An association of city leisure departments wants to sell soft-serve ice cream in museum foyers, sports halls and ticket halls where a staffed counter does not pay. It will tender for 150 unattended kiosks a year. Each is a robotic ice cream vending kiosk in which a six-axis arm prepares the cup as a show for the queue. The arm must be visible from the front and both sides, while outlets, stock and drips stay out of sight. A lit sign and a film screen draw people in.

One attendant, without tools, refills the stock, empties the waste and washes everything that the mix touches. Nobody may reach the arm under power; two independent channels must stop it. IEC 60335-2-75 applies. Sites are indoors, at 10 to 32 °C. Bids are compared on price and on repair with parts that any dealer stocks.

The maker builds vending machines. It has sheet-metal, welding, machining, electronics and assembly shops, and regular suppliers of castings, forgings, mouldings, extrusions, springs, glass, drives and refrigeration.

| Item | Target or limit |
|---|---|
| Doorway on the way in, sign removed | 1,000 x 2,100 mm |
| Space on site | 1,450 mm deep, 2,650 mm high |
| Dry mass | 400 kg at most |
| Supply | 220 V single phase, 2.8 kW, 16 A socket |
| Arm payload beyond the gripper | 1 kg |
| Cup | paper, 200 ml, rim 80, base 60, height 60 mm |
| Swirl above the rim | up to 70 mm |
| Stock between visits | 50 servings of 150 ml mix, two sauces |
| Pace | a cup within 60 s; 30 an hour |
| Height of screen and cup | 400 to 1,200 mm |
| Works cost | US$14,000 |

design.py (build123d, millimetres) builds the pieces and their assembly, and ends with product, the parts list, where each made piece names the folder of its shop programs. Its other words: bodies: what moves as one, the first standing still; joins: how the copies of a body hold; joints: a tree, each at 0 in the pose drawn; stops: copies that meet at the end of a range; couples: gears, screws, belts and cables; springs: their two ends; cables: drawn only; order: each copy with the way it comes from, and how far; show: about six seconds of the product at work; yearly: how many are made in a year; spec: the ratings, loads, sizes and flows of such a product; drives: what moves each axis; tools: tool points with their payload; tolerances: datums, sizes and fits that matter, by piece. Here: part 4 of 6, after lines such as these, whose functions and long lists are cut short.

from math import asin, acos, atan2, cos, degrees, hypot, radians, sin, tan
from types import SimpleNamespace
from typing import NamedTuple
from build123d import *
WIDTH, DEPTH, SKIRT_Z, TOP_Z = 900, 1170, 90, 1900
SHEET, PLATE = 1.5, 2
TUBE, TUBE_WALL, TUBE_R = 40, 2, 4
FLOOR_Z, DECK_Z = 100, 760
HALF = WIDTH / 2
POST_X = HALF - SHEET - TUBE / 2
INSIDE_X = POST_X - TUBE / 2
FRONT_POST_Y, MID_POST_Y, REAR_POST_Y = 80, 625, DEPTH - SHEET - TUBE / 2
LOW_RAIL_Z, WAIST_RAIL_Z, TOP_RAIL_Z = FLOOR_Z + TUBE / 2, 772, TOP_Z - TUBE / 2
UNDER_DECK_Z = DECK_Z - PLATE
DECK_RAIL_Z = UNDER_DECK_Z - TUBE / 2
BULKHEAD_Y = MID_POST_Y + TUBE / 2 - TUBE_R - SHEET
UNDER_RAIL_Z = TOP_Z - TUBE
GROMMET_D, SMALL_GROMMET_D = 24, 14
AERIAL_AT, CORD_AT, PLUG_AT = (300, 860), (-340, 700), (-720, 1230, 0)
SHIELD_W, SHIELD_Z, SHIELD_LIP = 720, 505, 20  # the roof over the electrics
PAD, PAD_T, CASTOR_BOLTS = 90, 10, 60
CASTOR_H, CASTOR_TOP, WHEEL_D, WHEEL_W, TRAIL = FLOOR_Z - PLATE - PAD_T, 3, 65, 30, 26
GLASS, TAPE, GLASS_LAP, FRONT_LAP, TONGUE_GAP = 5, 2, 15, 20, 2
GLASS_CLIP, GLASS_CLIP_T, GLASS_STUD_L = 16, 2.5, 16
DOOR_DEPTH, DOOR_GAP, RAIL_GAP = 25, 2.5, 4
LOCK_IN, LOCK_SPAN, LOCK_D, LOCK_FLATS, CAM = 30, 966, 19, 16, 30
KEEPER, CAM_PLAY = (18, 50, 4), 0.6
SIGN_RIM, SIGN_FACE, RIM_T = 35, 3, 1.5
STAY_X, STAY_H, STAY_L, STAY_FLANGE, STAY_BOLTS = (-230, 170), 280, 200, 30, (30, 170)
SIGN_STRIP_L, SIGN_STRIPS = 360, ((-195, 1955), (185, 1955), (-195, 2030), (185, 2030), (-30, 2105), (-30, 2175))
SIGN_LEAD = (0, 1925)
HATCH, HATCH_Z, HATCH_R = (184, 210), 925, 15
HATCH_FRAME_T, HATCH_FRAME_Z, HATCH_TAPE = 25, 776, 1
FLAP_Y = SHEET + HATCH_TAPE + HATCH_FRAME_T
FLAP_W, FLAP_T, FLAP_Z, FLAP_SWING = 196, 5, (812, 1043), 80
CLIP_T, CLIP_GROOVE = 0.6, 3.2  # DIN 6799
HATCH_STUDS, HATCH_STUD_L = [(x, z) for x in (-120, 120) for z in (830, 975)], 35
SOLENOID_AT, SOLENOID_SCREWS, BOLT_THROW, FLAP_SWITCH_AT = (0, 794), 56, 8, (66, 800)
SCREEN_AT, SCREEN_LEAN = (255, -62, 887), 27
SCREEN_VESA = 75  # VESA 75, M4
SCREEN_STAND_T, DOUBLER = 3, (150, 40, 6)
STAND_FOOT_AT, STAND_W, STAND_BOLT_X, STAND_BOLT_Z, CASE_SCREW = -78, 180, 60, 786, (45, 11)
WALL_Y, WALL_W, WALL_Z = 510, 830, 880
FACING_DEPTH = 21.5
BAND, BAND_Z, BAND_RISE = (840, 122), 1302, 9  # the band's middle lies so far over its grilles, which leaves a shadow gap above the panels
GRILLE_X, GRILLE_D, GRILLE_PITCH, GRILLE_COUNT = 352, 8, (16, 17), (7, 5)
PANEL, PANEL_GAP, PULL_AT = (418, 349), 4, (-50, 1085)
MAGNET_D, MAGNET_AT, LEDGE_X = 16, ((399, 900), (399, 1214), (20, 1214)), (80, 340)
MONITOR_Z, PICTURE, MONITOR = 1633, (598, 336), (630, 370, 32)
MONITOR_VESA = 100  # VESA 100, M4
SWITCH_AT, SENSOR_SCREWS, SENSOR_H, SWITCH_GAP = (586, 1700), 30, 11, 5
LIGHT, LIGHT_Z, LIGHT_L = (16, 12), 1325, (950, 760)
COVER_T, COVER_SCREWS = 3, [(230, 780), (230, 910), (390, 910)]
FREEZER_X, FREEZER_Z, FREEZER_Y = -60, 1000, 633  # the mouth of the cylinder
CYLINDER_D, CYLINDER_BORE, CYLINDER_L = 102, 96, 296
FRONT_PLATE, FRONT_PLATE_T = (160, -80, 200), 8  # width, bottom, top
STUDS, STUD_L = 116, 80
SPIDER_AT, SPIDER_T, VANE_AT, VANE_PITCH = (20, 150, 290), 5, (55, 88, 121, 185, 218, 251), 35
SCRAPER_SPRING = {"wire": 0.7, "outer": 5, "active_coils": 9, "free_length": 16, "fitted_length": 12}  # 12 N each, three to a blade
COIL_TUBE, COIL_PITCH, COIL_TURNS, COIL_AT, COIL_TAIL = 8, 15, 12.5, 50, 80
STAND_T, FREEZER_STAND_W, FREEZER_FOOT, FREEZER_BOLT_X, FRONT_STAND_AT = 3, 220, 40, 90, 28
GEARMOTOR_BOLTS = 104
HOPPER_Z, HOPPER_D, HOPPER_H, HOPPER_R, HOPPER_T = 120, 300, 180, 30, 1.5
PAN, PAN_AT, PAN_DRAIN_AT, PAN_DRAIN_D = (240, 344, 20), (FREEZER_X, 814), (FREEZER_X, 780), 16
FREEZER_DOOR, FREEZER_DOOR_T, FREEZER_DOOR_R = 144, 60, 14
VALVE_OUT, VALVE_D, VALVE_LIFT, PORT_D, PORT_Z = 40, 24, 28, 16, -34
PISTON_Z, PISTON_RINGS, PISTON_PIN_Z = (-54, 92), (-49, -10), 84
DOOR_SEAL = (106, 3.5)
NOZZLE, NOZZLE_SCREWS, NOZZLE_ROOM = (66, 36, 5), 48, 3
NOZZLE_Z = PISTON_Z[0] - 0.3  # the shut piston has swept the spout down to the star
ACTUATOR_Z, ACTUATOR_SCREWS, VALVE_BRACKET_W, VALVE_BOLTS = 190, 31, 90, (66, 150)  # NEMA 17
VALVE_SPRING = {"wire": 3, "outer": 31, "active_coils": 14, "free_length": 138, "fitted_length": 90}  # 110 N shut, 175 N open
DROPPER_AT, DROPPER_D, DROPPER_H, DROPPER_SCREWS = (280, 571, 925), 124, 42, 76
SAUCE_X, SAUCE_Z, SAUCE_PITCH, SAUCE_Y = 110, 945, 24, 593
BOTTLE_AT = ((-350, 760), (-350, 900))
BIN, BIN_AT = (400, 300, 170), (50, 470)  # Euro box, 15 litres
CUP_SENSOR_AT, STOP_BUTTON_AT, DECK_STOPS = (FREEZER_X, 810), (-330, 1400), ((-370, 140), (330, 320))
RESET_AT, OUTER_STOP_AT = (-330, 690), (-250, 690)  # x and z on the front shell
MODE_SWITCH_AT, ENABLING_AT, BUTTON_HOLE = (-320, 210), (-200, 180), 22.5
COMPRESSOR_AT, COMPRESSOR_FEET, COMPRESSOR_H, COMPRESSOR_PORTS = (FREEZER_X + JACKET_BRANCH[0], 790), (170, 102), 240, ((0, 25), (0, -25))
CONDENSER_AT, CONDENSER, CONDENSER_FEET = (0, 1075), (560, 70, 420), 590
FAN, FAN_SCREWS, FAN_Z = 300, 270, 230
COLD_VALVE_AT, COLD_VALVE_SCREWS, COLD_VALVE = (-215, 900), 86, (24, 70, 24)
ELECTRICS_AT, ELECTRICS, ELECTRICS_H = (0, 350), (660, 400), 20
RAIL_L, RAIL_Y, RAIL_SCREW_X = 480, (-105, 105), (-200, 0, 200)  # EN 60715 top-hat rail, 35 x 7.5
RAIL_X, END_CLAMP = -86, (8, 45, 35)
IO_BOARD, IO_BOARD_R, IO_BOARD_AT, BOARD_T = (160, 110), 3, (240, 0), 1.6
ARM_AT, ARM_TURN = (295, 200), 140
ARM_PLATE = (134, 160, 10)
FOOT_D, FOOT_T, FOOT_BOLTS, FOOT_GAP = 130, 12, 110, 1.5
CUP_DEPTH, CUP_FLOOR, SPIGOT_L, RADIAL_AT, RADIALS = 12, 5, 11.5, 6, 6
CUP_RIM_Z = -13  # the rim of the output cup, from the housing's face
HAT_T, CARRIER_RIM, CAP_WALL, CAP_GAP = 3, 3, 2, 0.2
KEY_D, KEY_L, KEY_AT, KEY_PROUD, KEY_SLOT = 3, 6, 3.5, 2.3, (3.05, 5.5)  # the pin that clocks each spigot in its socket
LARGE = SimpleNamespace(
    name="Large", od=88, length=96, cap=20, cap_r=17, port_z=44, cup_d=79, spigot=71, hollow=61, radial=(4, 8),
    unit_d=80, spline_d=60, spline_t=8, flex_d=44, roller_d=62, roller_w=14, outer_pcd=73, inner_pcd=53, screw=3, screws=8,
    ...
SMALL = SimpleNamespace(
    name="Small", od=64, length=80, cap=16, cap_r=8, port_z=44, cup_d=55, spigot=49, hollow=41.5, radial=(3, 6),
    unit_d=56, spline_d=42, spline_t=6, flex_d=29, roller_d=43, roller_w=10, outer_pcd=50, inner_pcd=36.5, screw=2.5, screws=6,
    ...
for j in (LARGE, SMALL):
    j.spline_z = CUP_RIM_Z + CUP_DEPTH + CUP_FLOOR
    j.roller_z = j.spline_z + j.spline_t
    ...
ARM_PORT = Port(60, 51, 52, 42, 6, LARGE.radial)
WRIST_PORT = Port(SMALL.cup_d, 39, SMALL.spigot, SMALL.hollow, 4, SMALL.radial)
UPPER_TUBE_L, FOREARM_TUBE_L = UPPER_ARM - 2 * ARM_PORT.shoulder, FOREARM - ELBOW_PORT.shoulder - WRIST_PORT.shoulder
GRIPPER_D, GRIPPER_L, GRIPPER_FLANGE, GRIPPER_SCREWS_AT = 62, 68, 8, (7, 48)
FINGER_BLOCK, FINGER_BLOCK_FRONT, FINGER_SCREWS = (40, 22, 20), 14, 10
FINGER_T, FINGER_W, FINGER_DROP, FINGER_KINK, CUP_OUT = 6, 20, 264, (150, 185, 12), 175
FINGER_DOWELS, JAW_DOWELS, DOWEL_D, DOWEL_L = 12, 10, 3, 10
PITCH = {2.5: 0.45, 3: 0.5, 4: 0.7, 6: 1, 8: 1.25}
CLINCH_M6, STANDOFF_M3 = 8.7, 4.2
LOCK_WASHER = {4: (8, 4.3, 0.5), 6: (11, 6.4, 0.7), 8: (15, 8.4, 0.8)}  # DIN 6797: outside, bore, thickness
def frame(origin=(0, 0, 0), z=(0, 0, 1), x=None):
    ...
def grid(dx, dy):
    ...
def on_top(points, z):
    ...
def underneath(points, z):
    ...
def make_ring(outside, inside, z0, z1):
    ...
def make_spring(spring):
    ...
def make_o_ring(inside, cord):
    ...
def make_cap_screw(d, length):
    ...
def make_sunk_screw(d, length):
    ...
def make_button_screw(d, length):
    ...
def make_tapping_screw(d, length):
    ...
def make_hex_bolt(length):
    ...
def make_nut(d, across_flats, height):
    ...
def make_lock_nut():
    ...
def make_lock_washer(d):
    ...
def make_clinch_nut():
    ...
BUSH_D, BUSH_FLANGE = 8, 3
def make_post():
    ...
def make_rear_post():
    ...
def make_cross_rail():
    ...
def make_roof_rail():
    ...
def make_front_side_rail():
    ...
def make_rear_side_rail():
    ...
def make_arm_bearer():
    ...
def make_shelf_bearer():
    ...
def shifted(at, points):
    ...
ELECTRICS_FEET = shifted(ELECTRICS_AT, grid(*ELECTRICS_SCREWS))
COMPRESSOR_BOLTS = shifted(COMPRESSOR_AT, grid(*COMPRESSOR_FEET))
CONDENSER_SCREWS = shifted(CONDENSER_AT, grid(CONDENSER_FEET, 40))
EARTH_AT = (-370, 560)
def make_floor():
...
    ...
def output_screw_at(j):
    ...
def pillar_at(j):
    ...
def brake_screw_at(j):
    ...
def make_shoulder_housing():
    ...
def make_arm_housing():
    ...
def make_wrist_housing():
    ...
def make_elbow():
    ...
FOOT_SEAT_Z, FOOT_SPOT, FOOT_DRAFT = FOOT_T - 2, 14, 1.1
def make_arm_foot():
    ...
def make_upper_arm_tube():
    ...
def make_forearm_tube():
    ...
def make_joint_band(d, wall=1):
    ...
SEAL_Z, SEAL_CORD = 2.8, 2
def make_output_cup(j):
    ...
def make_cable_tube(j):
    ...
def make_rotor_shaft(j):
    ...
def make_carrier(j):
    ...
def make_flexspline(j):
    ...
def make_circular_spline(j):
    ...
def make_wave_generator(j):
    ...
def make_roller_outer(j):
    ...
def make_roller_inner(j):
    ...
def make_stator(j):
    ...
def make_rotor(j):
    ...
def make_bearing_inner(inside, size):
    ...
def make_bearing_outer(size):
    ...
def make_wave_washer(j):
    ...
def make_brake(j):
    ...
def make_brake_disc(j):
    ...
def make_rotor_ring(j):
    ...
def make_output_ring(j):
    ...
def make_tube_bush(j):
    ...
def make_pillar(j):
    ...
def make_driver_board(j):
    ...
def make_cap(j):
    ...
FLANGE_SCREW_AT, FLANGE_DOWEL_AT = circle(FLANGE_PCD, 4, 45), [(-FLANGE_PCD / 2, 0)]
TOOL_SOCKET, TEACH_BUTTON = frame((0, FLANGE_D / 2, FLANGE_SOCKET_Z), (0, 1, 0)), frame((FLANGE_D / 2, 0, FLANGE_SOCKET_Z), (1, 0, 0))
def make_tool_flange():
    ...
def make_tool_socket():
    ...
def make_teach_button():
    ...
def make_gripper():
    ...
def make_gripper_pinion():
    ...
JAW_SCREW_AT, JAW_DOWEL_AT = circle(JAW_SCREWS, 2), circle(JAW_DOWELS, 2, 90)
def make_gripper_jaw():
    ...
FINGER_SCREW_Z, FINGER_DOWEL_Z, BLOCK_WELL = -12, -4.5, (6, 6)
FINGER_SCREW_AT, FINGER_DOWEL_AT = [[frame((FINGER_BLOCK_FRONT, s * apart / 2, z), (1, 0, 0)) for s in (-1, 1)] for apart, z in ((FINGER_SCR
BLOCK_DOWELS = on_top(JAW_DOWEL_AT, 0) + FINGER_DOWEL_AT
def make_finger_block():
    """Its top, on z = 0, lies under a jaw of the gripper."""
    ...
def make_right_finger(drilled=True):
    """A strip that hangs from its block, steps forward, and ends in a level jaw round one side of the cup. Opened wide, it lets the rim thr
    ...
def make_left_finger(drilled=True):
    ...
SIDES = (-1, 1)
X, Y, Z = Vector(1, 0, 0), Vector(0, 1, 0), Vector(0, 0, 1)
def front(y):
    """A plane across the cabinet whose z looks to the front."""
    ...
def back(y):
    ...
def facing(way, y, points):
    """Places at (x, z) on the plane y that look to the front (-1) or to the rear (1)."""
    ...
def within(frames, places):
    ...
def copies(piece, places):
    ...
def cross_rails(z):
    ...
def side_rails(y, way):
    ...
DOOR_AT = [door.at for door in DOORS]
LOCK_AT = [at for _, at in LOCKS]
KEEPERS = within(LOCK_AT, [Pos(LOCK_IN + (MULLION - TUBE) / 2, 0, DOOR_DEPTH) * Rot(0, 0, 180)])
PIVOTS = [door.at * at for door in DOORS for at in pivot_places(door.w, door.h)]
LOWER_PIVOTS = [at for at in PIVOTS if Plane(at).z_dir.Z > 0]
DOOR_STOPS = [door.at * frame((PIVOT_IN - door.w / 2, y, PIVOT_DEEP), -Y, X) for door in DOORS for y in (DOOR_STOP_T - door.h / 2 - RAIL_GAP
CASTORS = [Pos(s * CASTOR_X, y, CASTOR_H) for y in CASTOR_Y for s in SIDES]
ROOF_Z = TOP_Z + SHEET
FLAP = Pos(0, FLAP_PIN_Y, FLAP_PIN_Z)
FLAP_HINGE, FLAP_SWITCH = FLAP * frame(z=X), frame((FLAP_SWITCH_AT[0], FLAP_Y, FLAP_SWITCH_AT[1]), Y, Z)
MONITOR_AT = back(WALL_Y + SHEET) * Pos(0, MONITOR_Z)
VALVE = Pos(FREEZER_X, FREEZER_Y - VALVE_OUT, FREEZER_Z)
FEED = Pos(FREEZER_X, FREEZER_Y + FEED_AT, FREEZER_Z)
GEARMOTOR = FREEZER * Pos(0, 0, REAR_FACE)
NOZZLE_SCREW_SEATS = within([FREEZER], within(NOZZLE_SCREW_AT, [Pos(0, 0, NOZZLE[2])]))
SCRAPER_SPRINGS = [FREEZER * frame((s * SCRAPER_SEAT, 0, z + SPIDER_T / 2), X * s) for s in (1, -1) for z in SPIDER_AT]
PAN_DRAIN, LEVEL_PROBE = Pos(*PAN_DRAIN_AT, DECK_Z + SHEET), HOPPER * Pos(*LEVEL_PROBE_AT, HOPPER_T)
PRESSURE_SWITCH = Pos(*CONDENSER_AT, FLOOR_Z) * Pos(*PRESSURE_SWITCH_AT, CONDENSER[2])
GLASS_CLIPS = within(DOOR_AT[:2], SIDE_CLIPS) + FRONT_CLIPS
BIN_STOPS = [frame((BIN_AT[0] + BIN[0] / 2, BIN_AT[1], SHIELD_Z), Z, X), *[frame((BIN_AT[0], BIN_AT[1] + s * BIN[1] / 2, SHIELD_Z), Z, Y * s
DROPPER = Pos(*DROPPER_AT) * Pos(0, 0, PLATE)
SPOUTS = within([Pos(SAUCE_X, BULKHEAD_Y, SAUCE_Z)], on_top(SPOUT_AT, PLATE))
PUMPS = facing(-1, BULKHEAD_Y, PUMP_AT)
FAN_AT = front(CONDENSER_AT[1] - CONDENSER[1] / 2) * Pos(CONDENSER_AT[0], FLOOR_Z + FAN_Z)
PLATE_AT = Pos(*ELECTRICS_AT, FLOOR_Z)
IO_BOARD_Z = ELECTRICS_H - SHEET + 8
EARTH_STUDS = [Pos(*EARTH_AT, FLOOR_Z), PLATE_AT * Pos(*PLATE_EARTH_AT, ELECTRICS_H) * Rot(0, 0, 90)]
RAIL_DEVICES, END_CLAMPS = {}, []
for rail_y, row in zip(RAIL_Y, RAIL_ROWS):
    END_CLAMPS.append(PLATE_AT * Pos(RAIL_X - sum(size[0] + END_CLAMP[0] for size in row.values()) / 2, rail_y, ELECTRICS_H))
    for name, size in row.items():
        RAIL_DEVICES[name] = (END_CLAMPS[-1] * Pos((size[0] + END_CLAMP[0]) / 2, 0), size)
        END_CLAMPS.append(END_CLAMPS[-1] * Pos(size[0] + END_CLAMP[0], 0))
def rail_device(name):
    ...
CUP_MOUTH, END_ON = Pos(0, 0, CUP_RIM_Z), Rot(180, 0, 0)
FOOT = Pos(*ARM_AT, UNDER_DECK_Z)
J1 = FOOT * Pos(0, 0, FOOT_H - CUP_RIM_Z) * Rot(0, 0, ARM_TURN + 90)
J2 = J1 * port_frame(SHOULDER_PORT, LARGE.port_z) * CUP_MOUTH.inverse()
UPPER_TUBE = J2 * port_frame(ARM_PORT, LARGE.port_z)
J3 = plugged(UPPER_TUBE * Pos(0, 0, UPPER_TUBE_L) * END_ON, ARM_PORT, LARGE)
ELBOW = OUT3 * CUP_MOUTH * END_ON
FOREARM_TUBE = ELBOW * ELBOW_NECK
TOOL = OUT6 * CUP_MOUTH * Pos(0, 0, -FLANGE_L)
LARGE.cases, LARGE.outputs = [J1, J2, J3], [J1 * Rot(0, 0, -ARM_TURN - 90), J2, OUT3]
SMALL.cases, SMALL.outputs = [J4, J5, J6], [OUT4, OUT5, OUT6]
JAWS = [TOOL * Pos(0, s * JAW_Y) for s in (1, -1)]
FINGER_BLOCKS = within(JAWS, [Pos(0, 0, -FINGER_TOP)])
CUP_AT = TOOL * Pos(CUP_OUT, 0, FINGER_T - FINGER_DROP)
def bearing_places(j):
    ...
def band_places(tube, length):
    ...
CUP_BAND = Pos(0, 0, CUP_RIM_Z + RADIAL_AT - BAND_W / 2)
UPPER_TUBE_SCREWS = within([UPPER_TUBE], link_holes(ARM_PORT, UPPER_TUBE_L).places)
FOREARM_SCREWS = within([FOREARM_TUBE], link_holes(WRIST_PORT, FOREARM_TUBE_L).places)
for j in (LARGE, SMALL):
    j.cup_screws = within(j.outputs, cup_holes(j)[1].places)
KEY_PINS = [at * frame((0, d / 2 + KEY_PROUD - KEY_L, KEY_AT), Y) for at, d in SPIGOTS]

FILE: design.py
if __name__ == "__main__":
    tapping, small_tapping, clinch_nut = make_tapping_screw(4.2, 9.5), make_tapping_screw(2.9, 9.5), make_clinch_nut()
    m4_button, m6_button, m8_bolt = make_button_screw(4, 10), make_button_screw(6, 12), make_hex_bolt(12)
    m6_washer, m6_lift = make_lock_washer(6), LOCK_WASHER[6][2]
    assembly = Compound(children=[
        Pos(0, 0, FLOOR_Z - PLATE) * make_floor(),  # Floor-1
        *copies(clinch_nut, underneath(COMPRESSOR_BOLTS + [EARTH_AT], FLOOR_Z - PLATE)),  # Floor nut
        *copies(make_castor_pad(), CASTORS),  # Castor pad
        *copies(make_post(), [Pos(s * POST_X, y, FLOOR_Z) for y in (FRONT_POST_Y, MID_POST_Y) for s in SIDES]),  # Post
        *copies(make_rear_post(), [Pos(s * POST_X, REAR_POST_Y, FLOOR_Z) for s in SIDES]),  # Rear post
        *copies(make_cross_rail(), cross_rails(LOW_RAIL_Z) + cross_rails(DECK_RAIL_Z) + cross_rails(SHIELD_Z - TUBE / 2)[:2]),  # Cross rail
        SHIELD * make_drip_shield(),  # Drip shield-1
        *copies(make_keeper(), BIN_STOPS),  # Bin stop
        *copies(make_roof_rail(), cross_rails(TOP_RAIL_Z)),  # Roof rail
        *copies(make_front_side_rail(), side_rails(FRONT_POST_Y + TUBE / 2, 1)),  # Front side rail
        *copies(make_rear_side_rail(), side_rails(REAR_POST_Y - TUBE / 2, -1)),  # Rear side rail
        *copies(make_arm_bearer(), [frame((ARM_AT[0] + s * (ARM_PLATE[0] + TUBE) / 2, FRONT_POST_Y + TUBE / 2, DECK_RAIL_Z), Y, X) for s in SIDES]),  # Arm bearer
        *copies(make_shelf_bearer(), [frame((FREEZER_X + s * (FREEZER_BOLT_X + TUBE), MID_POST_Y + TUBE / 2, DECK_RAIL_Z), Y, X) for s in SIDES]),  # Shelf bearer
        FOOT * Pos(0, 0, -ARM_PLATE[2]) * make_arm_plate(),  # Arm plate-1
        Pos(0, 0, UNDER_DECK_Z) * make_deck(),  # Deck-1
        Pos(0, 0, UNDER_DECK_Z) * make_shelf(),  # Shelf-1
        *copies(clinch_nut, underneath(FREEZER_FEET, UNDER_DECK_Z)),  # Shelf nut
        front(BULKHEAD_Y + SHEET) * make_bulkhead(),  # Bulkhead-1
        *copies(clinch_nut, facing(1, BULKHEAD_Y + SHEET, DROPPER_BOLTS)),  # Bulkhead nut
        Location() * make_inner_wall(),  # Inner wall-1
        back(WALL_Y - FACING_DEPTH) * Pos(0, BAND_Z + BAND_RISE) * make_band(),  # Speaker band-1
        *copies(make_keeper(), [frame((s * x, WALL_Y, WALL_Z + PANEL[1] - SHEET - KEEPER[2]), Z, -Y) for s in SIDES for x in LEDGE_X]),  # Panel ledge
        *copies(make_keeper(), KEEPERS),  # Keeper
        *copies(make_switch_lug(), REAR_SWITCHES + LOWER_SWITCHES),  # Switch lug
        *copies(make_door_stop(), DOOR_STOPS),  # Door stop
        Location() * make_front_shell(),  # Front shell-1
        back(SHEET) * Pos(-SCREEN_AT[0], 0) * make_screen_doubler(),  # Screen doubler-1
        *copies(make_side_skin(), [frame((x, 0, 0), X, Y) for x in (-HALF, HALF - SHEET)]),  # Side skin
        Pos(0, 0, TOP_Z) * make_roof(),  # Roof-1
        *copies(clinch_nut, underneath(STAY_BOLT_AT, TOP_Z)),  # Roof nut
        *copies(tapping, on_top(ROOF_SCREWS, ROOF_Z)),  # Roof screw
        front(DEPTH) * make_rear_panel(),  # Rear panel-1
        front(DEPTH - SHEET) * make_air_duct(),  # Air duct-1
        *copies(tapping, facing(1, DEPTH, REAR_SCREWS)),  # Rear panel screw
        *copies(make_grommet(PLATE), on_top(DECK_GROMMETS + SHELF_GROMMETS, UNDER_DECK_Z)),  # Deck grommet
        *copies(make_grommet(SHEET), facing(1, BULKHEAD_Y, BULKHEAD_GROMMETS) + on_top([AERIAL_AT, SIGN_GROMMET], TOP_Z)),  # Wall grommet

        *copies(make_castor_plate(), CASTORS),  # Castor plate
        *copies(make_castor_fork(), CASTORS),  # Castor fork
        *copies(make_castor_wheel(), within(CASTORS, [frame(AXLE, X)])),  # Castor wheel
        *copies(m8_bolt, within(CASTORS, underneath(grid(CASTOR_BOLTS, CASTOR_BOLTS), -CASTOR_TOP))),  # Castor bolt

        *copies(make_window_door(), DOOR_AT[0:2]),  # Window door
        *copies(make_upper_rear_door(), DOOR_AT[2:4]),  # Upper rear door
        *copies(make_lower_front_door(), DOOR_AT[4:6]),  # Lower front door
        *copies(make_lower_rear_door(), DOOR_AT[6:8]),  # Lower rear door
        *copies(make_side_tape(), within(DOOR_AT[:2], [Pos(*SIDE_PANE_AT, SHEET)])),  # Side glazing tape
        *copies(make_side_pane(), within(DOOR_AT[:2], [Pos(*SIDE_PANE_AT, SHEET + TAPE)])),  # Side window
        *copies(make_switch_magnet(14, HALF - SHEET - WALL_W / 2 - SENSOR_H - SWITCH_GAP), within(SWITCHES + REAR_SWITCHES + LOWER_SWITCHES, [Pos(0, 0, SENSOR_H + SWITCH_GAP)])),  # Door switch magnet
        *copies(clinch_nut, PIVOTS),  # Pivot nut
        *copies(make_pivot_screw(), within(PIVOTS, [Pos(0, 0, 4)])),  # Pivot screw
        *copies(make_pivot_bush(), within(PIVOTS, [Pos(0, 0, -SHEET - RAIL_GAP)])),  # Pivot bush
        *copies(make_ring(10, 5.3, 0, 1), within(LOWER_PIVOTS, [Pos(0, 0, BUSH_FLANGE - SHEET - RAIL_GAP)])),  # Pivot washer
        *copies(make_lock_barrel(), LOCK_AT),  # Lock barrel
        *copies(make_lock_cam(), LOCK_AT),  # Lock cam
        *copies(make_lock_bezel(), LOCK_AT),  # Lock bezel
        *copies(make_lock_plug(), LOCK_AT),  # Lock plug
        *copies(make_nut(LOCK_D, 22, 4), within(LOCK_AT, [Pos(0, 0, SHEET)])),  # Lock nut
        *copies(make_button_screw(4, 8), within(LOCK_AT, [Pos(0, 0, CAM_Z + CAM_T)])),  # Lock cam screw
        front(SHEET + TAPE) * make_front_tape(),  # Front glazing tape-1
        front(SHEET + TAPE + GLASS) * make_front_pane(),  # Front window-1

        front(SHEET + TAPE + GLASS) * make_tongue_bead(),  # Tongue bead-1
        *copies(make_weld_stud(GLASS_STUD_L), GLASS_CLIPS),  # Glazing stud
        *copies(make_glass_clip(), GLASS_CLIPS),  # Glazing clip
        *copies(make_lock_nut(), within(GLASS_CLIPS, [Pos(0, 0, TAPE + GLASS + GLASS_CLIP_T)])),  # Glazing nut

        front(0) * make_sign_back(),  # Sign back-1
        back(-PLATE) * Pos(*SIGN_LEAD) * make_grommet(PLATE, SMALL_GROMMET_D),  # Sign grommet-1
        front(-PLATE) * make_left_sign_rim(),  # Left sign rim-1
        front(-PLATE) * make_right_sign_rim(),  # Right sign rim-1
        front(-PLATE - SIGN_RIM) * make_sign_face(),  # Sign face-1
        *copies(make_sign_stay(), [Pos(x, 0, ROOF_Z) for x in STAY_X]),  # Sign stay
        *copies(m6_button, on_top(STAY_BOLT_AT, ROOF_Z + PLATE)),  # Stay screw
        *copies(make_light_bar(SIGN_STRIP_L, 12, 6), facing(-1, -PLATE, SIGN_STRIPS)),  # Sign LED strip
        *copies(make_light_bar(LIGHT_L[0]), [frame((s * INSIDE_X, FRONT_POST_Y, LIGHT_Z), X * -s, Z) for s in SIDES]),  # Post LED bar
        frame((0, FRONT_POST_Y, UNDER_RAIL_Z), -Z, X) * make_light_bar(LIGHT_L[1]),  # Top LED bar-1

        front(FLAP_Y) * make_hatch_frame(),  # Hatch frame-1
        *copies(make_weld_stud(HATCH_STUD_L), facing(1, SHEET, HATCH_STUDS)),  # Hatch stud
        *copies(make_ring(9, 4.3, 0, 0.8), facing(1, FLAP_Y, HATCH_STUDS)),  # Hatch washer
        *copies(make_lock_nut(), facing(1, FLAP_Y + 0.8, HATCH_STUDS)),  # Hatch nut
        *copies(make_hatch_tape(), [front(y) * Pos(0, HATCH_Z) for y in (SHEET + HATCH_TAPE, 0)]),  # Hatch tape
        front(-HATCH_TAPE) * Pos(0, HATCH_Z) * make_hatch_bezel(),  # Hatch bezel-1
        frame((0, FLAP_Y - HATCH_FRAME_T / 2, HATCH_FRAME_Z), -Z, X) * make_light_bar(HATCH[0], 12, 6),  # Hatch LED strip-1
        front(FLAP_Y + FLAP_T) * make_flap(),  # Flap-1
        FLAP * make_flap_carrier(),  # Flap carrier-1
        FLAP * make_flap_weight(),  # Flap weight-1
        FLAP * make_flap_bracket(),  # Flap bracket-1
        FLAP_HINGE * make_flap_pin(),  # Flap pin-1
        *copies(make_e_clip(), within([FLAP_HINGE], [Pos(0, 0, CLIP_AT), Pos(0, 0, -CLIP_AT - CLIP_T)])),  # Flap pin clip
        *copies(make_ring(9, 4.3, 0, 0.8), facing(-1, FLAP_Y, FLAP_SCREWS)),  # Flap washer
        *copies(make_button_screw(4, 14), facing(-1, FLAP_Y - 0.8, FLAP_SCREWS)),  # Flap screw
        *copies(make_lock_nut(), facing(1, FLAP_Y + FLAP_T + PLATE, FLAP_SCREWS)),  # Flap nut
        FLAP_SWITCH * Pos(FLAP_Z[0] + 4.5 - FLAP_SWITCH_AT[1], 0, FLAP_T) * make_switch_magnet(7, 6),  # Flap switch magnet-1
        FLAP_SWITCH * make_sensor(),  # Flap switch-1
        *copies(make_cap_screw(3, 10), facing(1, FLAP_Y + 3, FLAP_SWITCH_SCREWS)),  # Flap switch screw
        FLAP_LOCK * make_flap_lock(),  # Flap lock-1
        FLAP_LOCK * BOLT_AXIS * make_flap_bolt(),  # Flap bolt-1
        *copies(m4_button, facing(1, FLAP_Y + PLATE, FLAP_BRACKET_SCREWS) + facing(1, FLAP_Y + SHEET, SOLENOID_SCREW_AT)),  # Hatch screw

        SCREEN * make_screen_case(),  # Screen case-1
        SCREEN * make_touch_panel(),  # Touch panel-1
        SCREEN * make_screen_stand(),  # Screen stand-1
        *copies(make_button_screw(4, 8), within([SCREEN], on_top(grid(SCREEN_VESA, SCREEN_VESA), STAND_Z + SCREEN_STAND_T))),  # Touch panel screw
        *copies(make_button_screw(3, 5), within([SCREEN], CASE_SCREWS)),  # Screen case screw
        *copies(m6_button, within([SCREEN], STAND_BOLTS)),  # Screen stand screw
        frame((SCREEN_AT[0], SHEET, STAND_BOLT_Z), (0, -1, 0)) * make_grommet(SHEET + SCREEN_STAND_T, SMALL_GROMMET_D),  # Screen grommet-1

        front(WALL_Y) * Pos(0, MONITOR_Z) * make_monitor_surround(),  # Monitor surround-1
        MONITOR_AT * make_monitor(),  # Monitor-1
        MONITOR_AT * make_monitor_strap(),  # Monitor strap-1
        *copies(make_button_screw(4, 8), within([MONITOR_AT], on_top(grid(MONITOR_VESA, MONITOR_VESA), MONITOR[2] + PLATE))),  # Monitor screw
        *copies(make_tapping_screw(4.2, 13), facing(1, WALL_Y + SHEET + PLATE, STRAP_SCREWS)),  # Strap screw
        *copies(make_speaker(), facing(1, WALL_Y + SHEET, [(s * GRILLE_X, BAND_Z) for s in SIDES])),  # Speaker
        *copies(small_tapping, facing(1, WALL_Y + SHEET + 2, SPEAKER_SCREW_AT)),  # Speaker screw
        *copies(make_service_panel(), facing(1, WALL_Y - FACING_DEPTH, [(s * (PANEL[0] + PANEL_GAP) / 2, WALL_Z + PANEL[1] / 2) for s in SIDES])),  # Service panel
        frame((PULL_AT[0], WALL_Y - FACING_DEPTH, PULL_AT[1]), Z, -Y) * make_keeper(),  # Panel pull-1
        *copies(make_magnet(), facing(-1, WALL_Y, [(s * x, z) for s in SIDES for x, z in MAGNET_AT])),  # Panel magnet
        *copies(make_sensor(), SWITCHES + REAR_SWITCHES + LOWER_SWITCHES),  # Door switch
        front(BULKHEAD_Y) * CUP_SENSOR * make_sensor(),  # Cup sensor-1
        *copies(small_tapping, within([*SWITCHES, front(BULKHEAD_Y) * CUP_SENSOR, *REAR_SWITCHES, *LOWER_SWITCHES], on_top(SENSOR_HOLES, 3))),  # Sensor screw
        *copies(make_panel_part(22, 40, 40, 30), facing(1, BULKHEAD_Y + SHEET, [STOP_BUTTON_AT]) + on_top(DECK_STOPS, DECK_Z) + facing(-1, 0, [OUTER_STOP_AT])),  # Stop button
        *copies(make_nut(22, 27, 5), facing(-1, BULKHEAD_Y, [STOP_BUTTON_AT]) + underneath(DECK_STOPS, UNDER_DECK_Z) + facing(1, SHEET, [OUTER_STOP_AT])),  # Stop button nut
        front(0) * Pos(*RESET_AT) * make_panel_part(22, 40, 20, 24),  # Reset switch-1
        Pos(*MODE_SWITCH_AT, SHIELD_Z) * make_panel_part(22, 40, 20, 24),  # Mode switch-1
        *copies(make_nut(22, 27, 5), underneath([MODE_SWITCH_AT], SHIELD_Z - SHEET) + facing(1, SHEET, [RESET_AT])),  # Panel nut
        Pos(*ENABLING_AT, SHIELD_Z) * make_enabling_switch(),  # Enabling switch-1
        front(BULKHEAD_Y + SHEET + COVER_T) * make_slot_cover(),  # Slot cover-1
        *copies(tapping, facing(1, BULKHEAD_Y + SHEET + COVER_T, COVER_SCREWS)),  # Slot cover screw

        FREEZER * make_cylinder(),  # Freezing cylinder-1
        FREEZER * make_front_plate(),  # Front plate-1
        FREEZER * Pos(0, 0, CYLINDER_L) * make_cylinder_end(),  # Cylinder end-1
        *copies(make_freezer_stand(), within([FREEZER], FREEZER_STANDS)),  # Freezer stand
        FREEZER * Pos(0, 0, CYLINDER_L) * WEEP * Pos(0, 0, -WEEP_SEAT) * make_weep_tube(),  # Weep tube-1
        Pos(*PAN_AT, DECK_Z) * make_condensate_pan(),  # Condensate pan-1
        PAN_DRAIN * make_pan_drain(),  # Pan drain-1
        Pos(*PAN_DRAIN_AT, UNDER_DECK_Z) * END_ON * make_nut(PAN_DRAIN_D, 22, 5),  # Pan drain nut-1
        *copies(m6_washer, on_top(FREEZER_FEET, DECK_Z + SHEET + STAND_T)),  # Freezer lock washer
        *copies(m6_button, on_top(FREEZER_FEET, DECK_Z + SHEET + STAND_T + m6_lift)),  # Freezer screw
        FREEZER * Pos(0, 0, COIL_AT) * make_evaporator_coil(),  # Evaporator coil-1
        FREEZER * make_insulation_shell(),  # Insulation shell-1
        FREEZER * make_cylinder_probe(),  # Cylinder probe-1
        FEED * Pos(0, 0, FEED_SEAT) * make_feed_tube(),  # Feed tube-1
        HOPPER * make_hopper(),  # Hopper-1
        HOPPER * make_hopper_jacket(),  # Hopper cooling jacket-1
        LEVEL_PROBE * make_level_probe(),  # Level probe-1
        LEVEL_PROBE * Pos(0, 0, -HOPPER_T) * END_ON * make_nut(8, 13, 4),  # Level probe nut-1
        FEED * Pos(0, 0, HOPPER_Z + HOPPER_H + LID_T) * END_ON * make_hopper_lid(),  # Hopper lid-1
        HOPPER * Pos(0, 0, HOPPER_H + LID_T) * make_lid_pad(),  # Lid pad-1
        FEED * Pos(0, 0, HOPPER_Z + HOPPER_T) * make_air_tube(),  # Air tube-1
        FREEZER * make_shaft_seal(),  # Shaft seal-1
        FREEZER * make_beater_shaft(),  # Beater shaft-1
        *copies(make_beater_spider(), [FREEZER * Pos(0, 0, z) for z in SPIDER_AT]),  # Beater spider
        *copies(make_beater_vane(), [FREEZER * Pos(0, 0, z) * Rot(0, 0, 90 + 180 * k) * Rot(VANE_PITCH, 0, 0) for k, z in enumerate(VANE_AT)]),  # Beater vane
        *copies(make_scraper(), [FREEZER * Rot(0, 0, turn) * Rot(90, 0, 0) for turn in (0, 180)]),  # Scraper
        *copies(make_spring(SCRAPER_SPRING), SCRAPER_SPRINGS),  # Scraper spring
        GEARMOTOR * make_gearmotor(),  # Beater gearmotor-1
        GEARMOTOR * make_gearmotor_output(),  # Gearmotor output-1
        *copies(make_lock_washer(8), within([GEARMOTOR], underneath(grid(GEARMOTOR_BOLTS, GEARMOTOR_BOLTS), -STAND_T))),  # Gearmotor lock washer
        *copies(m8_bolt, within([GEARMOTOR], underneath(grid(GEARMOTOR_BOLTS, GEARMOTOR_BOLTS), -STAND_T - LOCK_WASHER[8][2]))),  # Gearmotor bolt
        *copies(make_stud(), within([FREEZER], on_top(grid(STUDS, STUDS), FRONT_PLATE_T))),  # Door stud
        FREEZER * make_freezer_door(),  # Freezer door-1
        FREEZER * Pos(0, 0, -SEAL_GROOVE[2] / 2) * make_o_ring(*DOOR_SEAL),  # Freezer door seal-1
        *copies(make_hand_nut(), within([FREEZER], underneath(grid(STUDS, STUDS), -FREEZER_DOOR_T))),  # Hand nut
        VALVE * make_piston(),  # Valve piston-1
        *copies(make_o_ring(19, 2.5), [VALVE * Pos(0, 0, z) for z in PISTON_RINGS]),  # Piston seal
        VALVE * PISTON_SCREW * make_thumb_screw(3, 25),  # Piston screw-1
        VALVE * Pos(0, 0, NOZZLE_Z - NOZZLE[2]) * make_nozzle(),  # Star nozzle-1
        *copies(make_thumb_screw(4, 16), NOZZLE_SCREW_SEATS),  # Nozzle screw
        VALVE * Pos(0, VALVE_OUT, ACTUATOR_Z) * make_valve_bracket(),  # Valve bracket-1
        *copies(make_button_screw(6, 10), within([FREEZER], underneath(VALVE_BOLT_AT, -STAND_T))),  # Valve bracket screw
        VALVE * Pos(0, 0, ACTUATOR_Z + STAND_T) * make_valve_actuator(),  # Valve actuator-1
        VALVE * make_valve_rod(),  # Valve actuator rod-1
        VALVE * Pos(0, 0, SPRING_SEAT_Z) * make_spring(VALVE_SPRING),  # Valve spring-1
        VALVE * Pos(0, 0, SPRING_SEAT_Z) * make_spring_seat(),  # Valve spring seat-1
        VALVE * Pos(0, 0, SPRING_SEAT_Z - SPRING_SEAT_T) * END_ON * make_nut(ROD_D, 10, 3.2),  # Valve rod nut-1
        *copies(make_cap_screw(3, 8), within([VALVE], underneath(grid(ACTUATOR_SCREWS, ACTUATOR_SCREWS), ACTUATOR_Z))),  # Actuator screw
        Pos(*COMPRESSOR_AT, FLOOR_Z) * make_compressor(),  # Compressor-1
        *copies(m6_washer, on_top(COMPRESSOR_BOLTS, FLOOR_Z + 4)),  # Compressor lock washer
        *copies(m6_button, on_top(COMPRESSOR_BOLTS, FLOOR_Z + 4 + m6_lift)),  # Compressor screw
        Pos(*CONDENSER_AT, FLOOR_Z) * make_condenser(),  # Condenser-1
        *copies(tapping, on_top(CONDENSER_SCREWS, FLOOR_Z + 2)),  # Condenser screw
        FAN_AT * make_fan_frame(),  # Fan frame-1
        FAN_AT * make_fan_rotor(),  # Fan rotor-1
        *copies(make_lock_washer(4), within([FAN_AT], on_top(grid(FAN_SCREWS, FAN_SCREWS), 2))),  # Fan lock washer
        *copies(m4_button, within([FAN_AT], on_top(grid(FAN_SCREWS, FAN_SCREWS), 2 + LOCK_WASHER[4][2]))),  # Fan screw
        Pos(*COLD_VALVE_AT, DECK_Z) * make_cold_valve(),  # Refrigerant valve-1
        *copies(tapping, on_top(shifted(COLD_VALVE_AT, COLD_VALVE_HOLES), DECK_Z + 2)),  # Refrigerant valve screw
        *copies(make_expansion_valve(), [Pos(at.position) for at in EVAPORATOR_INLETS]),  # Expansion valve
        PRESSURE_SWITCH * make_pressure_switch(),  # Pressure switch-1
        Location() * make_pipe("Discharge pipe"),  # Discharge pipe-1
        Location() * make_pipe("Liquid pipe"),  # Liquid pipe-1
        Location() * make_pipe("Coil feed pipe"),  # Coil feed pipe-1
        Location() * make_pipe("Jacket feed pipe"),  # Jacket feed pipe-1
        Location() * make_pipe("Return pipe"),  # Return pipe-1
        Location() * make_pipe("Suction pipe"),  # Suction pipe-1
        Location() * make_pipe_lagging("Return pipe"),  # Return lagging-1
        Location() * make_pipe_lagging("Suction pipe"),  # Suction lagging-1

        DROPPER * Pos(0, DROPPER_OUT, -PLATE) * make_dropper_bracket(),  # Dropper bracket-1
        *copies(m6_button, facing(-1, BULKHEAD_Y - PLATE, DROPPER_BOLTS)),  # Dropper bracket screw
        DROPPER * make_dropper(),  # Cup dropper-1
        DROPPER * make_scroll_ring(),  # Scroll ring-1
        *copies(make_scroll(), within([DROPPER], SCROLL_AT)),  # Scroll
        *copies(m4_button, within([DROPPER], underneath(grid(DROPPER_SCREWS, DROPPER_SCREWS), -PLATE))),  # Dropper screw
        DROPPER * Pos(0, 0, DROPPER_H - 12) * make_cup_tube(),  # Cup tube-1
        DROPPER * Pos(0, 0, CUP_LEDGE) * make_cups(60),  # Cup stack-1
        Pos(SAUCE_X, BULKHEAD_Y, SAUCE_Z) * make_sauce_bracket(),  # Sauce bracket-1
        *copies(tapping, facing(-1, BULKHEAD_Y - PLATE, SAUCE_SCREWS)),  # Sauce bracket screw
        *copies(make_spout(), SPOUTS),  # Sauce spout
        *copies(make_nut(8, 13, 4), within(SPOUTS, underneath([(0, 0)], -PLATE))),  # Spout nut
        *copies(make_pump(), PUMPS),  # Sauce pump
        *copies(make_pump_rotor(), PUMPS),  # Pump rotor
        *copies(tapping, facing(-1, BULKHEAD_Y - 3, PUMP_SCREW_AT)),  # Pump screw
        *copies(make_sauce_bottle(), on_top(BOTTLE_AT, DECK_Z)),  # Sauce bottle
        Pos(*BIN_AT, SHIELD_Z) * make_waste_bin(),  # Waste bin-1
        Pos(0, 0, DECK_Z) * make_drip_tray(),  # Drip tray-1

        PLATE_AT * make_electrical_plate(),  # Electrical plate-1
        *copies(tapping, on_top(ELECTRICS_FEET, FLOOR_Z + SHEET)),  # Electrical plate screw
        *copies(make_din_rail(), [PLATE_AT * Pos(RAIL_X, y, ELECTRICS_H) for y in RAIL_Y]),  # Mounting rail
        *copies(tapping, within([PLATE_AT], on_top(RAIL_SCREWS, ELECTRICS_H + 1))),  # Rail screw
        rail_device("Breaker"),  # Breaker-1
        rail_device("Terminal block"),  # Terminal block-1
        rail_device("Inverter"),  # Inverter-1
        rail_device("24 V supply"),  # 24 V supply-1
        rail_device("48 V supply"),  # 48 V supply-1
        rail_device("Router"),  # Router-1
        rail_device("Ordering computer"),  # Ordering computer-1
        rail_device("Safety relay"),  # Safety relay-1
        rail_device("Fuse block"),  # Fuse block-1
        rail_device("Arm contactor"),  # Arm contactor-1
        rail_device("Second arm contactor"),  # Second arm contactor-1
        rail_device("Arm controller"),  # Arm controller-1
        *copies(make_rail_device(*END_CLAMP), END_CLAMPS),  # End clamp
        *copies(make_ring(STANDOFF_M3, 3, 0, 8), within([PLATE_AT], on_top(IO_PILLARS, ELECTRICS_H - SHEET))),  # Board standoff
        PLATE_AT * Pos(*IO_BOARD_AT, IO_BOARD_Z) * make_io_board(),  # Kiosk board-1
        *copies(make_cap_screw(3, 8), within([PLATE_AT], on_top(IO_PILLARS, IO_BOARD_Z + BOARD_T))),  # Board screw
        EARTH_STUDS[1] * Pos(0, 0, -SHEET) * END_ON * clinch_nut,  # Earth nut-1
        *copies(make_earth_lug(), EARTH_STUDS),  # Earth lug
        *copies(m6_washer, within(EARTH_STUDS, [Pos(0, 0, 1)])),  # Earth lock washer
        *copies(m6_button, within(EARTH_STUDS, [Pos(0, 0, 1 + m6_lift)])),  # Earth screw
        Pos(*CORD_AT, FLOOR_Z - PLATE) * END_ON * make_cord_gland(),  # Cord gland-1
        Pos(*CORD_AT, FLOOR_Z) * make_nut(20, 24, 6),  # Gland nut-1
        Pos(*PLUG_AT) * make_mains_plug(),  # Mains plug-1
        Pos(AERIAL_AT[0], AERIAL_AT[1] + 200, ROOF_Z) * make_aerial(),  # Aerial-1

        FOOT * make_arm_foot(),  # Arm foot-1
        *copies(make_cap_screw(8, 20), within([FOOT], on_top(FOOT_BOLT_AT, FOOT_SEAT_Z))),  # Foot screw
        *copies(make_pin(6, 16), within([FOOT], on_top(FOOT_DOWEL_AT, -8))),  # Foot dowel
        FOOT * make_ring(FOOT_D + 2 * FOOT_GAP, FOOT_D, 0, PLATE),  # Foot bead-1
        *copies(make_pin(KEY_D, KEY_L), KEY_PINS),  # Spigot pin
        J1 * make_shoulder_housing(),  # Shoulder housing-1
        *copies(make_arm_housing(), [J2, J3]),  # Arm housing
        UPPER_TUBE * make_upper_arm_tube(),  # Upper arm tube-1
        *copies(make_sunk_screw(*ARM_PORT.radial), UPPER_TUBE_SCREWS),  # Upper arm screw
        *copies(make_joint_band(ARM_PORT.d), band_places(UPPER_TUBE, UPPER_TUBE_L)),  # Upper arm band
        ELBOW * make_elbow(),  # Elbow-1
        FOREARM_TUBE * make_forearm_tube(),  # Forearm tube-1
        *copies(make_sunk_screw(*WRIST_PORT.radial), FOREARM_SCREWS),  # Forearm screw
        *copies(make_joint_band(WRIST_PORT.d), band_places(FOREARM_TUBE, FOREARM_TUBE_L)),  # Forearm band
        *copies(make_wrist_housing(), SMALL.cases),  # Wrist housing

        *copies(make_stator(LARGE), LARGE.cases),  # Large stator
        *copies(make_rotor(LARGE), LARGE.cases),  # Large rotor
        *copies(make_rotor_shaft(LARGE), LARGE.cases),  # Large rotor shaft
        *copies(make_bearing_inner(LARGE.shaft, LARGE.bearing), bearing_places(LARGE)),  # Large rotor bearing inner ring
        *copies(make_bearing_outer(LARGE.bearing), bearing_places(LARGE)),  # Large rotor bearing outer ring
        *copies(make_wave_washer(LARGE), LARGE.cases),  # Large wave washer
        *copies(make_carrier(LARGE), LARGE.cases),  # Large brake carrier
        *copies(make_pillar(LARGE), within(LARGE.cases, on_top(pillar_at(LARGE), LARGE.carrier_z + CARRIER_RIM))),  # Large pillar
        *copies(make_brake(LARGE), LARGE.cases),  # Large brake
        *copies(make_brake_disc(LARGE), LARGE.cases),  # Large brake disc
        *copies(make_cap_screw(LARGE.screw, LARGE.brake_screw), within(LARGE.cases, on_top(brake_screw_at(LARGE), LARGE.brake_z + LARGE.brake[1]))),  # Large brake screw
        *copies(make_flexspline(LARGE), LARGE.cases),  # Large flexspline
        *copies(make_wave_generator(LARGE), LARGE.cases),  # Large wave generator
        *copies(make_circular_spline(LARGE), LARGE.outputs),  # Large circular spline
        *copies(make_roller_outer(LARGE), LARGE.cases),  # Large crossed roller bearing outer ring
        *copies(make_roller_inner(LARGE), LARGE.outputs),  # Large crossed roller bearing inner ring
        *copies(make_cap_screw(LARGE.screw, LARGE.reducer_screw), within(LARGE.cases, underneath(reducer_screw_at(LARGE), LARGE.roller_z + 1))),  # Large reducer screw
        *copies(make_output_cup(LARGE), LARGE.outputs),  # Large output cup
        *copies(make_cap_screw(LARGE.screw, LARGE.output_screw), within(LARGE.outputs, underneath(output_screw_at(LARGE), CUP_RIM_Z + CUP_DEPTH))),  # Large output screw
        *copies(make_o_ring(LARGE.unit_d - 2 * SEAL_CORD, SEAL_CORD), within(LARGE.outputs, [Pos(0, 0, SEAL_Z)])),  # Large output seal
        *copies(make_cable_tube(LARGE), LARGE.outputs),  # Large cable tube
        *copies(make_tube_bush(LARGE), LARGE.cases),  # Large tube bush
        *copies(make_rotor_ring(LARGE), LARGE.cases),  # Large rotor encoder ring
        *copies(make_output_ring(LARGE), LARGE.outputs),  # Large output encoder ring

        *copies(make_driver_board(LARGE), within(LARGE.cases, [Pos(0, 0, LARGE.board_z)])),  # Large driver board
        *copies(make_cap(LARGE), within(LARGE.cases, [Pos(0, 0, LARGE.length + CAP_GAP)])),  # Large cap
        *copies(make_cap_screw(LARGE.screw, LARGE.cap_screw), within(LARGE.cases, on_top(pillar_at(LARGE), LARGE.board_z + BOARD_T + CAP_WALL))),  # Large cap screw
        *copies(make_sunk_screw(*LARGE.radial), LARGE.cup_screws),  # Large cup screw
        *copies(make_joint_band(LARGE.cup_d, LARGE.band), within(LARGE.outputs, [CUP_BAND])),  # Large joint band

        *copies(make_stator(SMALL), SMALL.cases),  # Small stator
        *copies(make_rotor(SMALL), SMALL.cases),  # Small rotor
        *copies(make_rotor_shaft(SMALL), SMALL.cases),  # Small rotor shaft
        *copies(make_bearing_inner(SMALL.shaft, SMALL.bearing), bearing_places(SMALL)),  # Small rotor bearing inner ring
        *copies(make_bearing_outer(SMALL.bearing), bearing_places(SMALL)),  # Small rotor bearing outer ring
        *copies(make_wave_washer(SMALL), SMALL.cases),  # Small wave washer
        *copies(make_carrier(SMALL), SMALL.cases),  # Small brake carrier
        *copies(make_pillar(SMALL), within(SMALL.cases, on_top(pillar_at(SMALL), SMALL.carrier_z + CARRIER_RIM))),  # Small pillar
        *copies(make_brake(SMALL), SMALL.cases),  # Small brake
        *copies(make_brake_disc(SMALL), SMALL.cases),  # Small brake disc
        *copies(make_cap_screw(SMALL.screw, SMALL.brake_screw), within(SMALL.cases, on_top(brake_screw_at(SMALL), SMALL.brake_z + SMALL.brake[1]))),  # Small brake screw
        *copies(make_flexspline(SMALL), SMALL.cases),  # Small flexspline
        *copies(make_wave_generator(SMALL), SMALL.cases),  # Small wave generator
        *copies(make_circular_spline(SMALL), SMALL.outputs),  # Small circular spline
        *copies(make_roller_outer(SMALL), SMALL.cases),  # Small crossed roller bearing outer ring
        *copies(make_roller_inner(SMALL), SMALL.outputs),  # Small crossed roller bearing inner ring
        *copies(make_cap_screw(SMALL.screw, SMALL.reducer_screw), within(SMALL.cases, underneath(reducer_screw_at(SMALL), SMALL.roller_z + 1))),  # Small reducer screw
        *copies(make_output_cup(SMALL), SMALL.outputs),  # Small output cup
        *copies(make_cap_screw(SMALL.screw, SMALL.output_screw), within(SMALL.outputs, underneath(output_screw_at(SMALL), CUP_RIM_Z + CUP_DEPTH))),  # Small output screw
        *copies(make_o_ring(SMALL.unit_d - 2 * SEAL_CORD, SEAL_CORD), within(SMALL.outputs, [Pos(0, 0, SEAL_Z)])),  # Small output seal
        *copies(make_cable_tube(SMALL), SMALL.outputs),  # Small cable tube
        *copies(make_tube_bush(SMALL), SMALL.cases),  # Small tube bush
        *copies(make_rotor_ring(SMALL), SMALL.cases),  # Small rotor encoder ring
        *copies(make_output_ring(SMALL), SMALL.outputs),  # Small output encoder ring
        *copies(make_driver_board(SMALL), within(SMALL.cases, [Pos(0, 0, SMALL.board_z)])),  # Small driver board
        *copies(make_cap(SMALL), within(SMALL.cases, [Pos(0, 0, SMALL.length + CAP_GAP)])),  # Small cap
        *copies(make_cap_screw(SMALL.screw, SMALL.cap_screw), within(SMALL.cases, on_top(pillar_at(SMALL), SMALL.board_z + BOARD_T + CAP_WALL))),  # Small cap screw
        *copies(make_sunk_screw(*SMALL.radial), SMALL.cup_screws),  # Small cup screw
        *copies(make_joint_band(SMALL.cup_d, SMALL.band), within(SMALL.outputs, [CUP_BAND])),  # Small joint band

        TOOL * make_tool_flange(),  # Tool flange-1
        TOOL * TOOL_SOCKET * make_tool_socket(),  # Tool socket-1
        TOOL * TEACH_BUTTON * make_teach_button(),  # Teach button-1
        TOOL * Pos(*FLANGE_DOWEL_AT[0], -5.5) * make_pin(6, 12),  # Tool dowel-1
        TOOL * make_gripper(),  # Gripper-1
        TOOL * make_gripper_pinion(),  # Gripper pinion-1
        *copies(make_cap_screw(6, 16), within([TOOL], underneath(FLANGE_SCREW_AT, -GRIPPER_FLANGE))),  # Gripper screw
        *copies(make_gripper_jaw(), [JAWS[0], JAWS[1] * Rot(0, 0, 180)]),  # Gripper jaw
        *copies(make_finger_block(), FINGER_BLOCKS),  # Finger block
        *copies(make_cap_screw(3, 20), within(FINGER_BLOCKS, underneath(JAW_SCREW_AT, BLOCK_WELL[1] - FINGER_BLOCK[2]))),  # Finger block screw
        *copies(make_pin(DOWEL_D, DOWEL_L), within(FINGER_BLOCKS, within(BLOCK_DOWELS, [Pos(0, 0, -DOWEL_L / 2)]))),  # Finger dowel
        TOOL * make_right_finger(),  # Right finger-1
        TOOL * make_left_finger(),  # Left finger-1
        *copies(make_cap_screw(3, 16), within(FINGER_BLOCKS, within(FINGER_SCREW_AT, [Pos(0, 0, FINGER_T)]))),  # Finger screw
        CUP_AT * make_cups(),  # Cup-1
    ])


# ================================================================ pieces
PINK, WHITE, RED = "#f8b0d8 paint", "white paint", "#d8343e anodised aluminium"
MILD, DC01, INOX, ALU, ALU_SHEET, CAST, ACETAL = "mild steel S235", "steel DC01", "stainless steel 304", "aluminium 6061-T6", "aluminium 5052-H32", "aluminium A356", "acetal (POM)"
PIECES = {}


def made(material, finish, *names, **more):
    for name in names:
        PIECES[name] = {"folder": name.lower().replace(" ", "_"), "material": material, "finish": finish, **more}


def standard(size, *names, **more):
    for name in names:
        PIECES[name] = {"bought": size, **more}


def bought(what, name, finish, material, grams, **more):
    PIECES[name] = {"bought": what, "finish": finish, "material": material, "grams": grams, **more}


def threads(d, points, z0, z1, male=False, pitch=None):
    return [{"male": male, "d": d, "pitch": pitch or PITCH[d], "from": [x, y, z0], "to": [x, y, z1]} for x, y in points]


MIDDLE = [(0, 0)]
made(MILD, WHITE, "Floor", "Castor pad", "Post", "Rear post", "Cross rail", "Roof rail", "Front side rail", "Rear side rail", "Arm bearer", "Shelf bearer", "Arm plate", "Keeper", "Door stop", "Screen doubler", "Switch lug")
made(MILD, WHITE, "Panel ledge", "Panel pull", "Bin stop", folder="keeper")
made(DC01, WHITE, "Deck", "Shelf", "Bulkhead", "Inner wall", "Speaker band", "Service panel", "Screen case", "Monitor strap", "Air duct", "Drip shield")
made(DC01, PINK, "Front shell", "Side skin", "Roof", "Rear panel", "Window door", "Upper rear door", "Lower front door", "Lower rear door", "Screen stand", inside=WHITE)
made("foam", "white foam", "Front glazing tape", "Side glazing tape", "Hatch tape", "Lid pad")
made(ALU_SHEET, "#2b2440 paint", "Sign back", "Left sign rim", "Right sign rim", "Sign stay")
made("acrylic", "#ffb4f0 plastic", "Sign face")
made("acrylic", "white plastic", "Hatch frame")
made("acrylic", "#ee6fb8 plastic", "Hatch bezel")
made("acrylic", "clear", "Flap", "Cup tube")
made("ABS", "white plastic", "Monitor surround")
made("ABS", "black plastic", "Slot cover")
made(INOX, "stainless steel", "Flap carrier", "Flap bracket", "Flap pin", "Freezing cylinder", "Front plate", "Cylinder end", "Freezer stand", "Feed tube", "Hopper", "Hopper lid",
     "Beater shaft", "Beater spider", "Beater vane", "Valve bracket", "Dropper bracket", "Sauce bracket", "Flap weight", "Weep tube", "Condensate pan", "Scraper spring", "Valve spring", "Valve spring seat")
made("PS", "dark grey plastic", "Drip tray")
PIECES["Front plate"]["threads"] = threads(8, grid(STUDS, STUDS), 0, FRONT_PLATE_T)
made("copper", "copper", "Evaporator coil", *PIPES)
made(ACETAL, "white plastic", "Air tube", "Scraper", "Freezer door", "Valve piston", "Star nozzle")
made("galvanised steel DX51D", "zinc steel", "Electrical plate")
made("FR4", "green", "Kiosk board")
made(CAST, WHITE, "Arm foot", "Shoulder housing", "Arm housing", "Elbow", "Wrist housing")
made(ALU, WHITE, "Upper arm tube", "Forearm tube", "Tool flange")
made("silicone", "#a9a6b4 rubber", "Upper arm band", "Forearm band", "Large joint band")
made("silicone", "white rubber", "Small joint band", folder="forearm_band")
made(ALU, RED, "Finger block")
made(ALU_SHEET, RED, "Right finger", "Left finger")

standard("CLINCH M6", "Floor nut", "Shelf nut", "Bulkhead nut", "Earth nut", "Roof nut", "Pivot nut")
standard("TAPPING 4.2x13", "Strap screw")
standard("TAPPING 4.2x9.5", "Roof screw", "Rear panel screw", "Refrigerant valve screw", "Condenser screw", "Sauce bracket screw", "Pump screw", "Electrical plate screw", "Rail screw", "Slot cover screw")
standard("TAPPING 2.9x9.5", "Speaker screw", "Sensor screw")
standard("ISO7380 M3x5", "Screen case screw")
standard("ISO7380 M4x8", "Touch panel screw", "Monitor screw", "Lock cam screw")
standard("ISO7380 M4x10", "Hatch screw", "Fan screw", "Dropper screw")
standard("ISO7380 M4x14", "Flap screw", material=INOX)
standard("ISO7380 M6x10", "Valve bracket screw", material=INOX)
standard("ISO7380 M6x12", "Stay screw", "Screen stand screw", "Freezer screw", "Compressor screw", "Dropper bracket screw", "Earth screw")
standard("ISO4017 M8x12", "Castor bolt", "Gearmotor bolt")
standard("ISO4762 M3x8", "Board screw", "Actuator screw")
standard("ISO4762 M3x10", "Flap switch screw")
standard("ISO4762 M3x16", "Finger screw")
standard("ISO4762 M3x20", "Finger block screw")
standard("ISO4762 M6x16", "Gripper screw")
standard("ISO4762 M8x20", "Foot screw")
standard("ISO10642 M4x8", "Upper arm screw")
standard("ISO10642 M3x6", "Forearm screw")
standard("ISO10511 M4", "Flap nut", material=INOX)
standard("ISO7089 M4", "Flap washer", material=INOX)
standard("ISO10511 M4", "Glazing nut", "Hatch nut")
standard("ISO7089 M4", "Hatch washer")
standard("ISO7089 M5", "Pivot washer")
standard("ISO4035 M8", "Spout nut")
standard("ISO4035 M8", "Level probe nut", material=INOX)
standard("ISO4035 M6", "Valve rod nut", material=INOX)
standard("DIN6799 3.2", "Flap pin clip")
standard("ISO2338 6x16", "Foot dowel")
standard("ISO2338 6x12", "Tool dowel")
standard(f"ISO2338 {KEY_D}x{KEY_L}", "Spigot pin")
standard(f"ISO2338 {DOWEL_D}x{DOWEL_L}", "Finger dowel", material=INOX)
standard("ROD M8x80", "Door stud", material=INOX)
standard("DIN466 M8", "Hand nut", material=INOX)
standard("STANDOFF M3x8", "Board standoff")
standard("ORING 106x3.5", "Freezer door seal", material="silicone")
standard("ORING 19x2.5", "Piston seal", material="silicone")

CASTOR, LOCK = "low heavy-duty swivel castor with side brake, 65 wheel, 200 kg", "cam lock 19 mm with key and a quarter-turn detent"
bought(CASTOR, "Castor plate", "blackened steel", "steel", 220)
bought(CASTOR, "Castor fork", "blackened steel", "steel", 280)
bought(CASTOR, "Castor wheel", "black plastic", "PA6", 110)
bought(LOCK, "Lock barrel", "chrome", "zinc", 30, threads=threads(LOCK_D, MIDDLE, 0, CAM_Z - 0.2, True, 1))
bought(LOCK, "Lock plug", "chrome", "zinc", 22, threads=threads(4, MIDDLE, CAM_Z + CAM_T - 0.2, CAM_Z - 7))
bought("straight cam 30 mm for a 19 mm cam lock", "Lock cam", "zinc steel", "steel", 15)
bought("plain trim collar for a 19 mm cam lock", "Lock bezel", "dark grey paint", "zinc", 5)
bought("cam lock nut M19x1", "Lock nut", "zinc steel", "steel", 4, threads=threads(LOCK_D, MIDDLE, 0, 4, pitch=1))
for name, length, grams in (("Glazing stud", GLASS_STUD_L, 1.5), ("Hatch stud", HATCH_STUD_L, 3)):
    bought(f"weld stud ISO 13918 PT M4 x {length}", name, "copper", "steel", grams, threads=threads(4, MIDDLE, 0.8, length, True))
bought("glazing clip with a 7 mm step", "Glazing clip", "white plastic", "PA6", 3)
bought("door pivot screw M6 with a plain 4.8 journal", "Pivot screw", "zinc steel", "steel", 5, threads=threads(6, MIDDLE, 0, -5.4, True))
bought("flanged plain bush 5 x 8", "Pivot bush", "bronze", "sintered bronze", 2.5)
bought("grommet 24 x 2", "Deck grommet", "white rubber", "rubber EPDM", 4)
bought("grommet 24 x 1.5", "Wall grommet", "black rubber", "rubber EPDM", 4)
bought("grommet 14 x 4.5", "Screen grommet", "white rubber", "rubber EPDM", 2)
bought("grommet 14 x 2", "Sign grommet", "black rubber", "rubber EPDM", 1.5)
bought("elastic MS polymer adhesive", "Tongue bead", "white rubber", "rubber", 10)
bought("elastic MS polymer adhesive", "Foot bead", "white rubber", "rubber", 2.5)
bought("toughened glass 5 mm, cut to outline", "Front window", "clear", "glass", 9430)
bought("toughened glass 5 mm, 435 x 900", "Side window", "clear", "glass", 4870)
bought("LED strip 24 V 5 W", "Sign LED strip", "white plastic", "PC", 25)
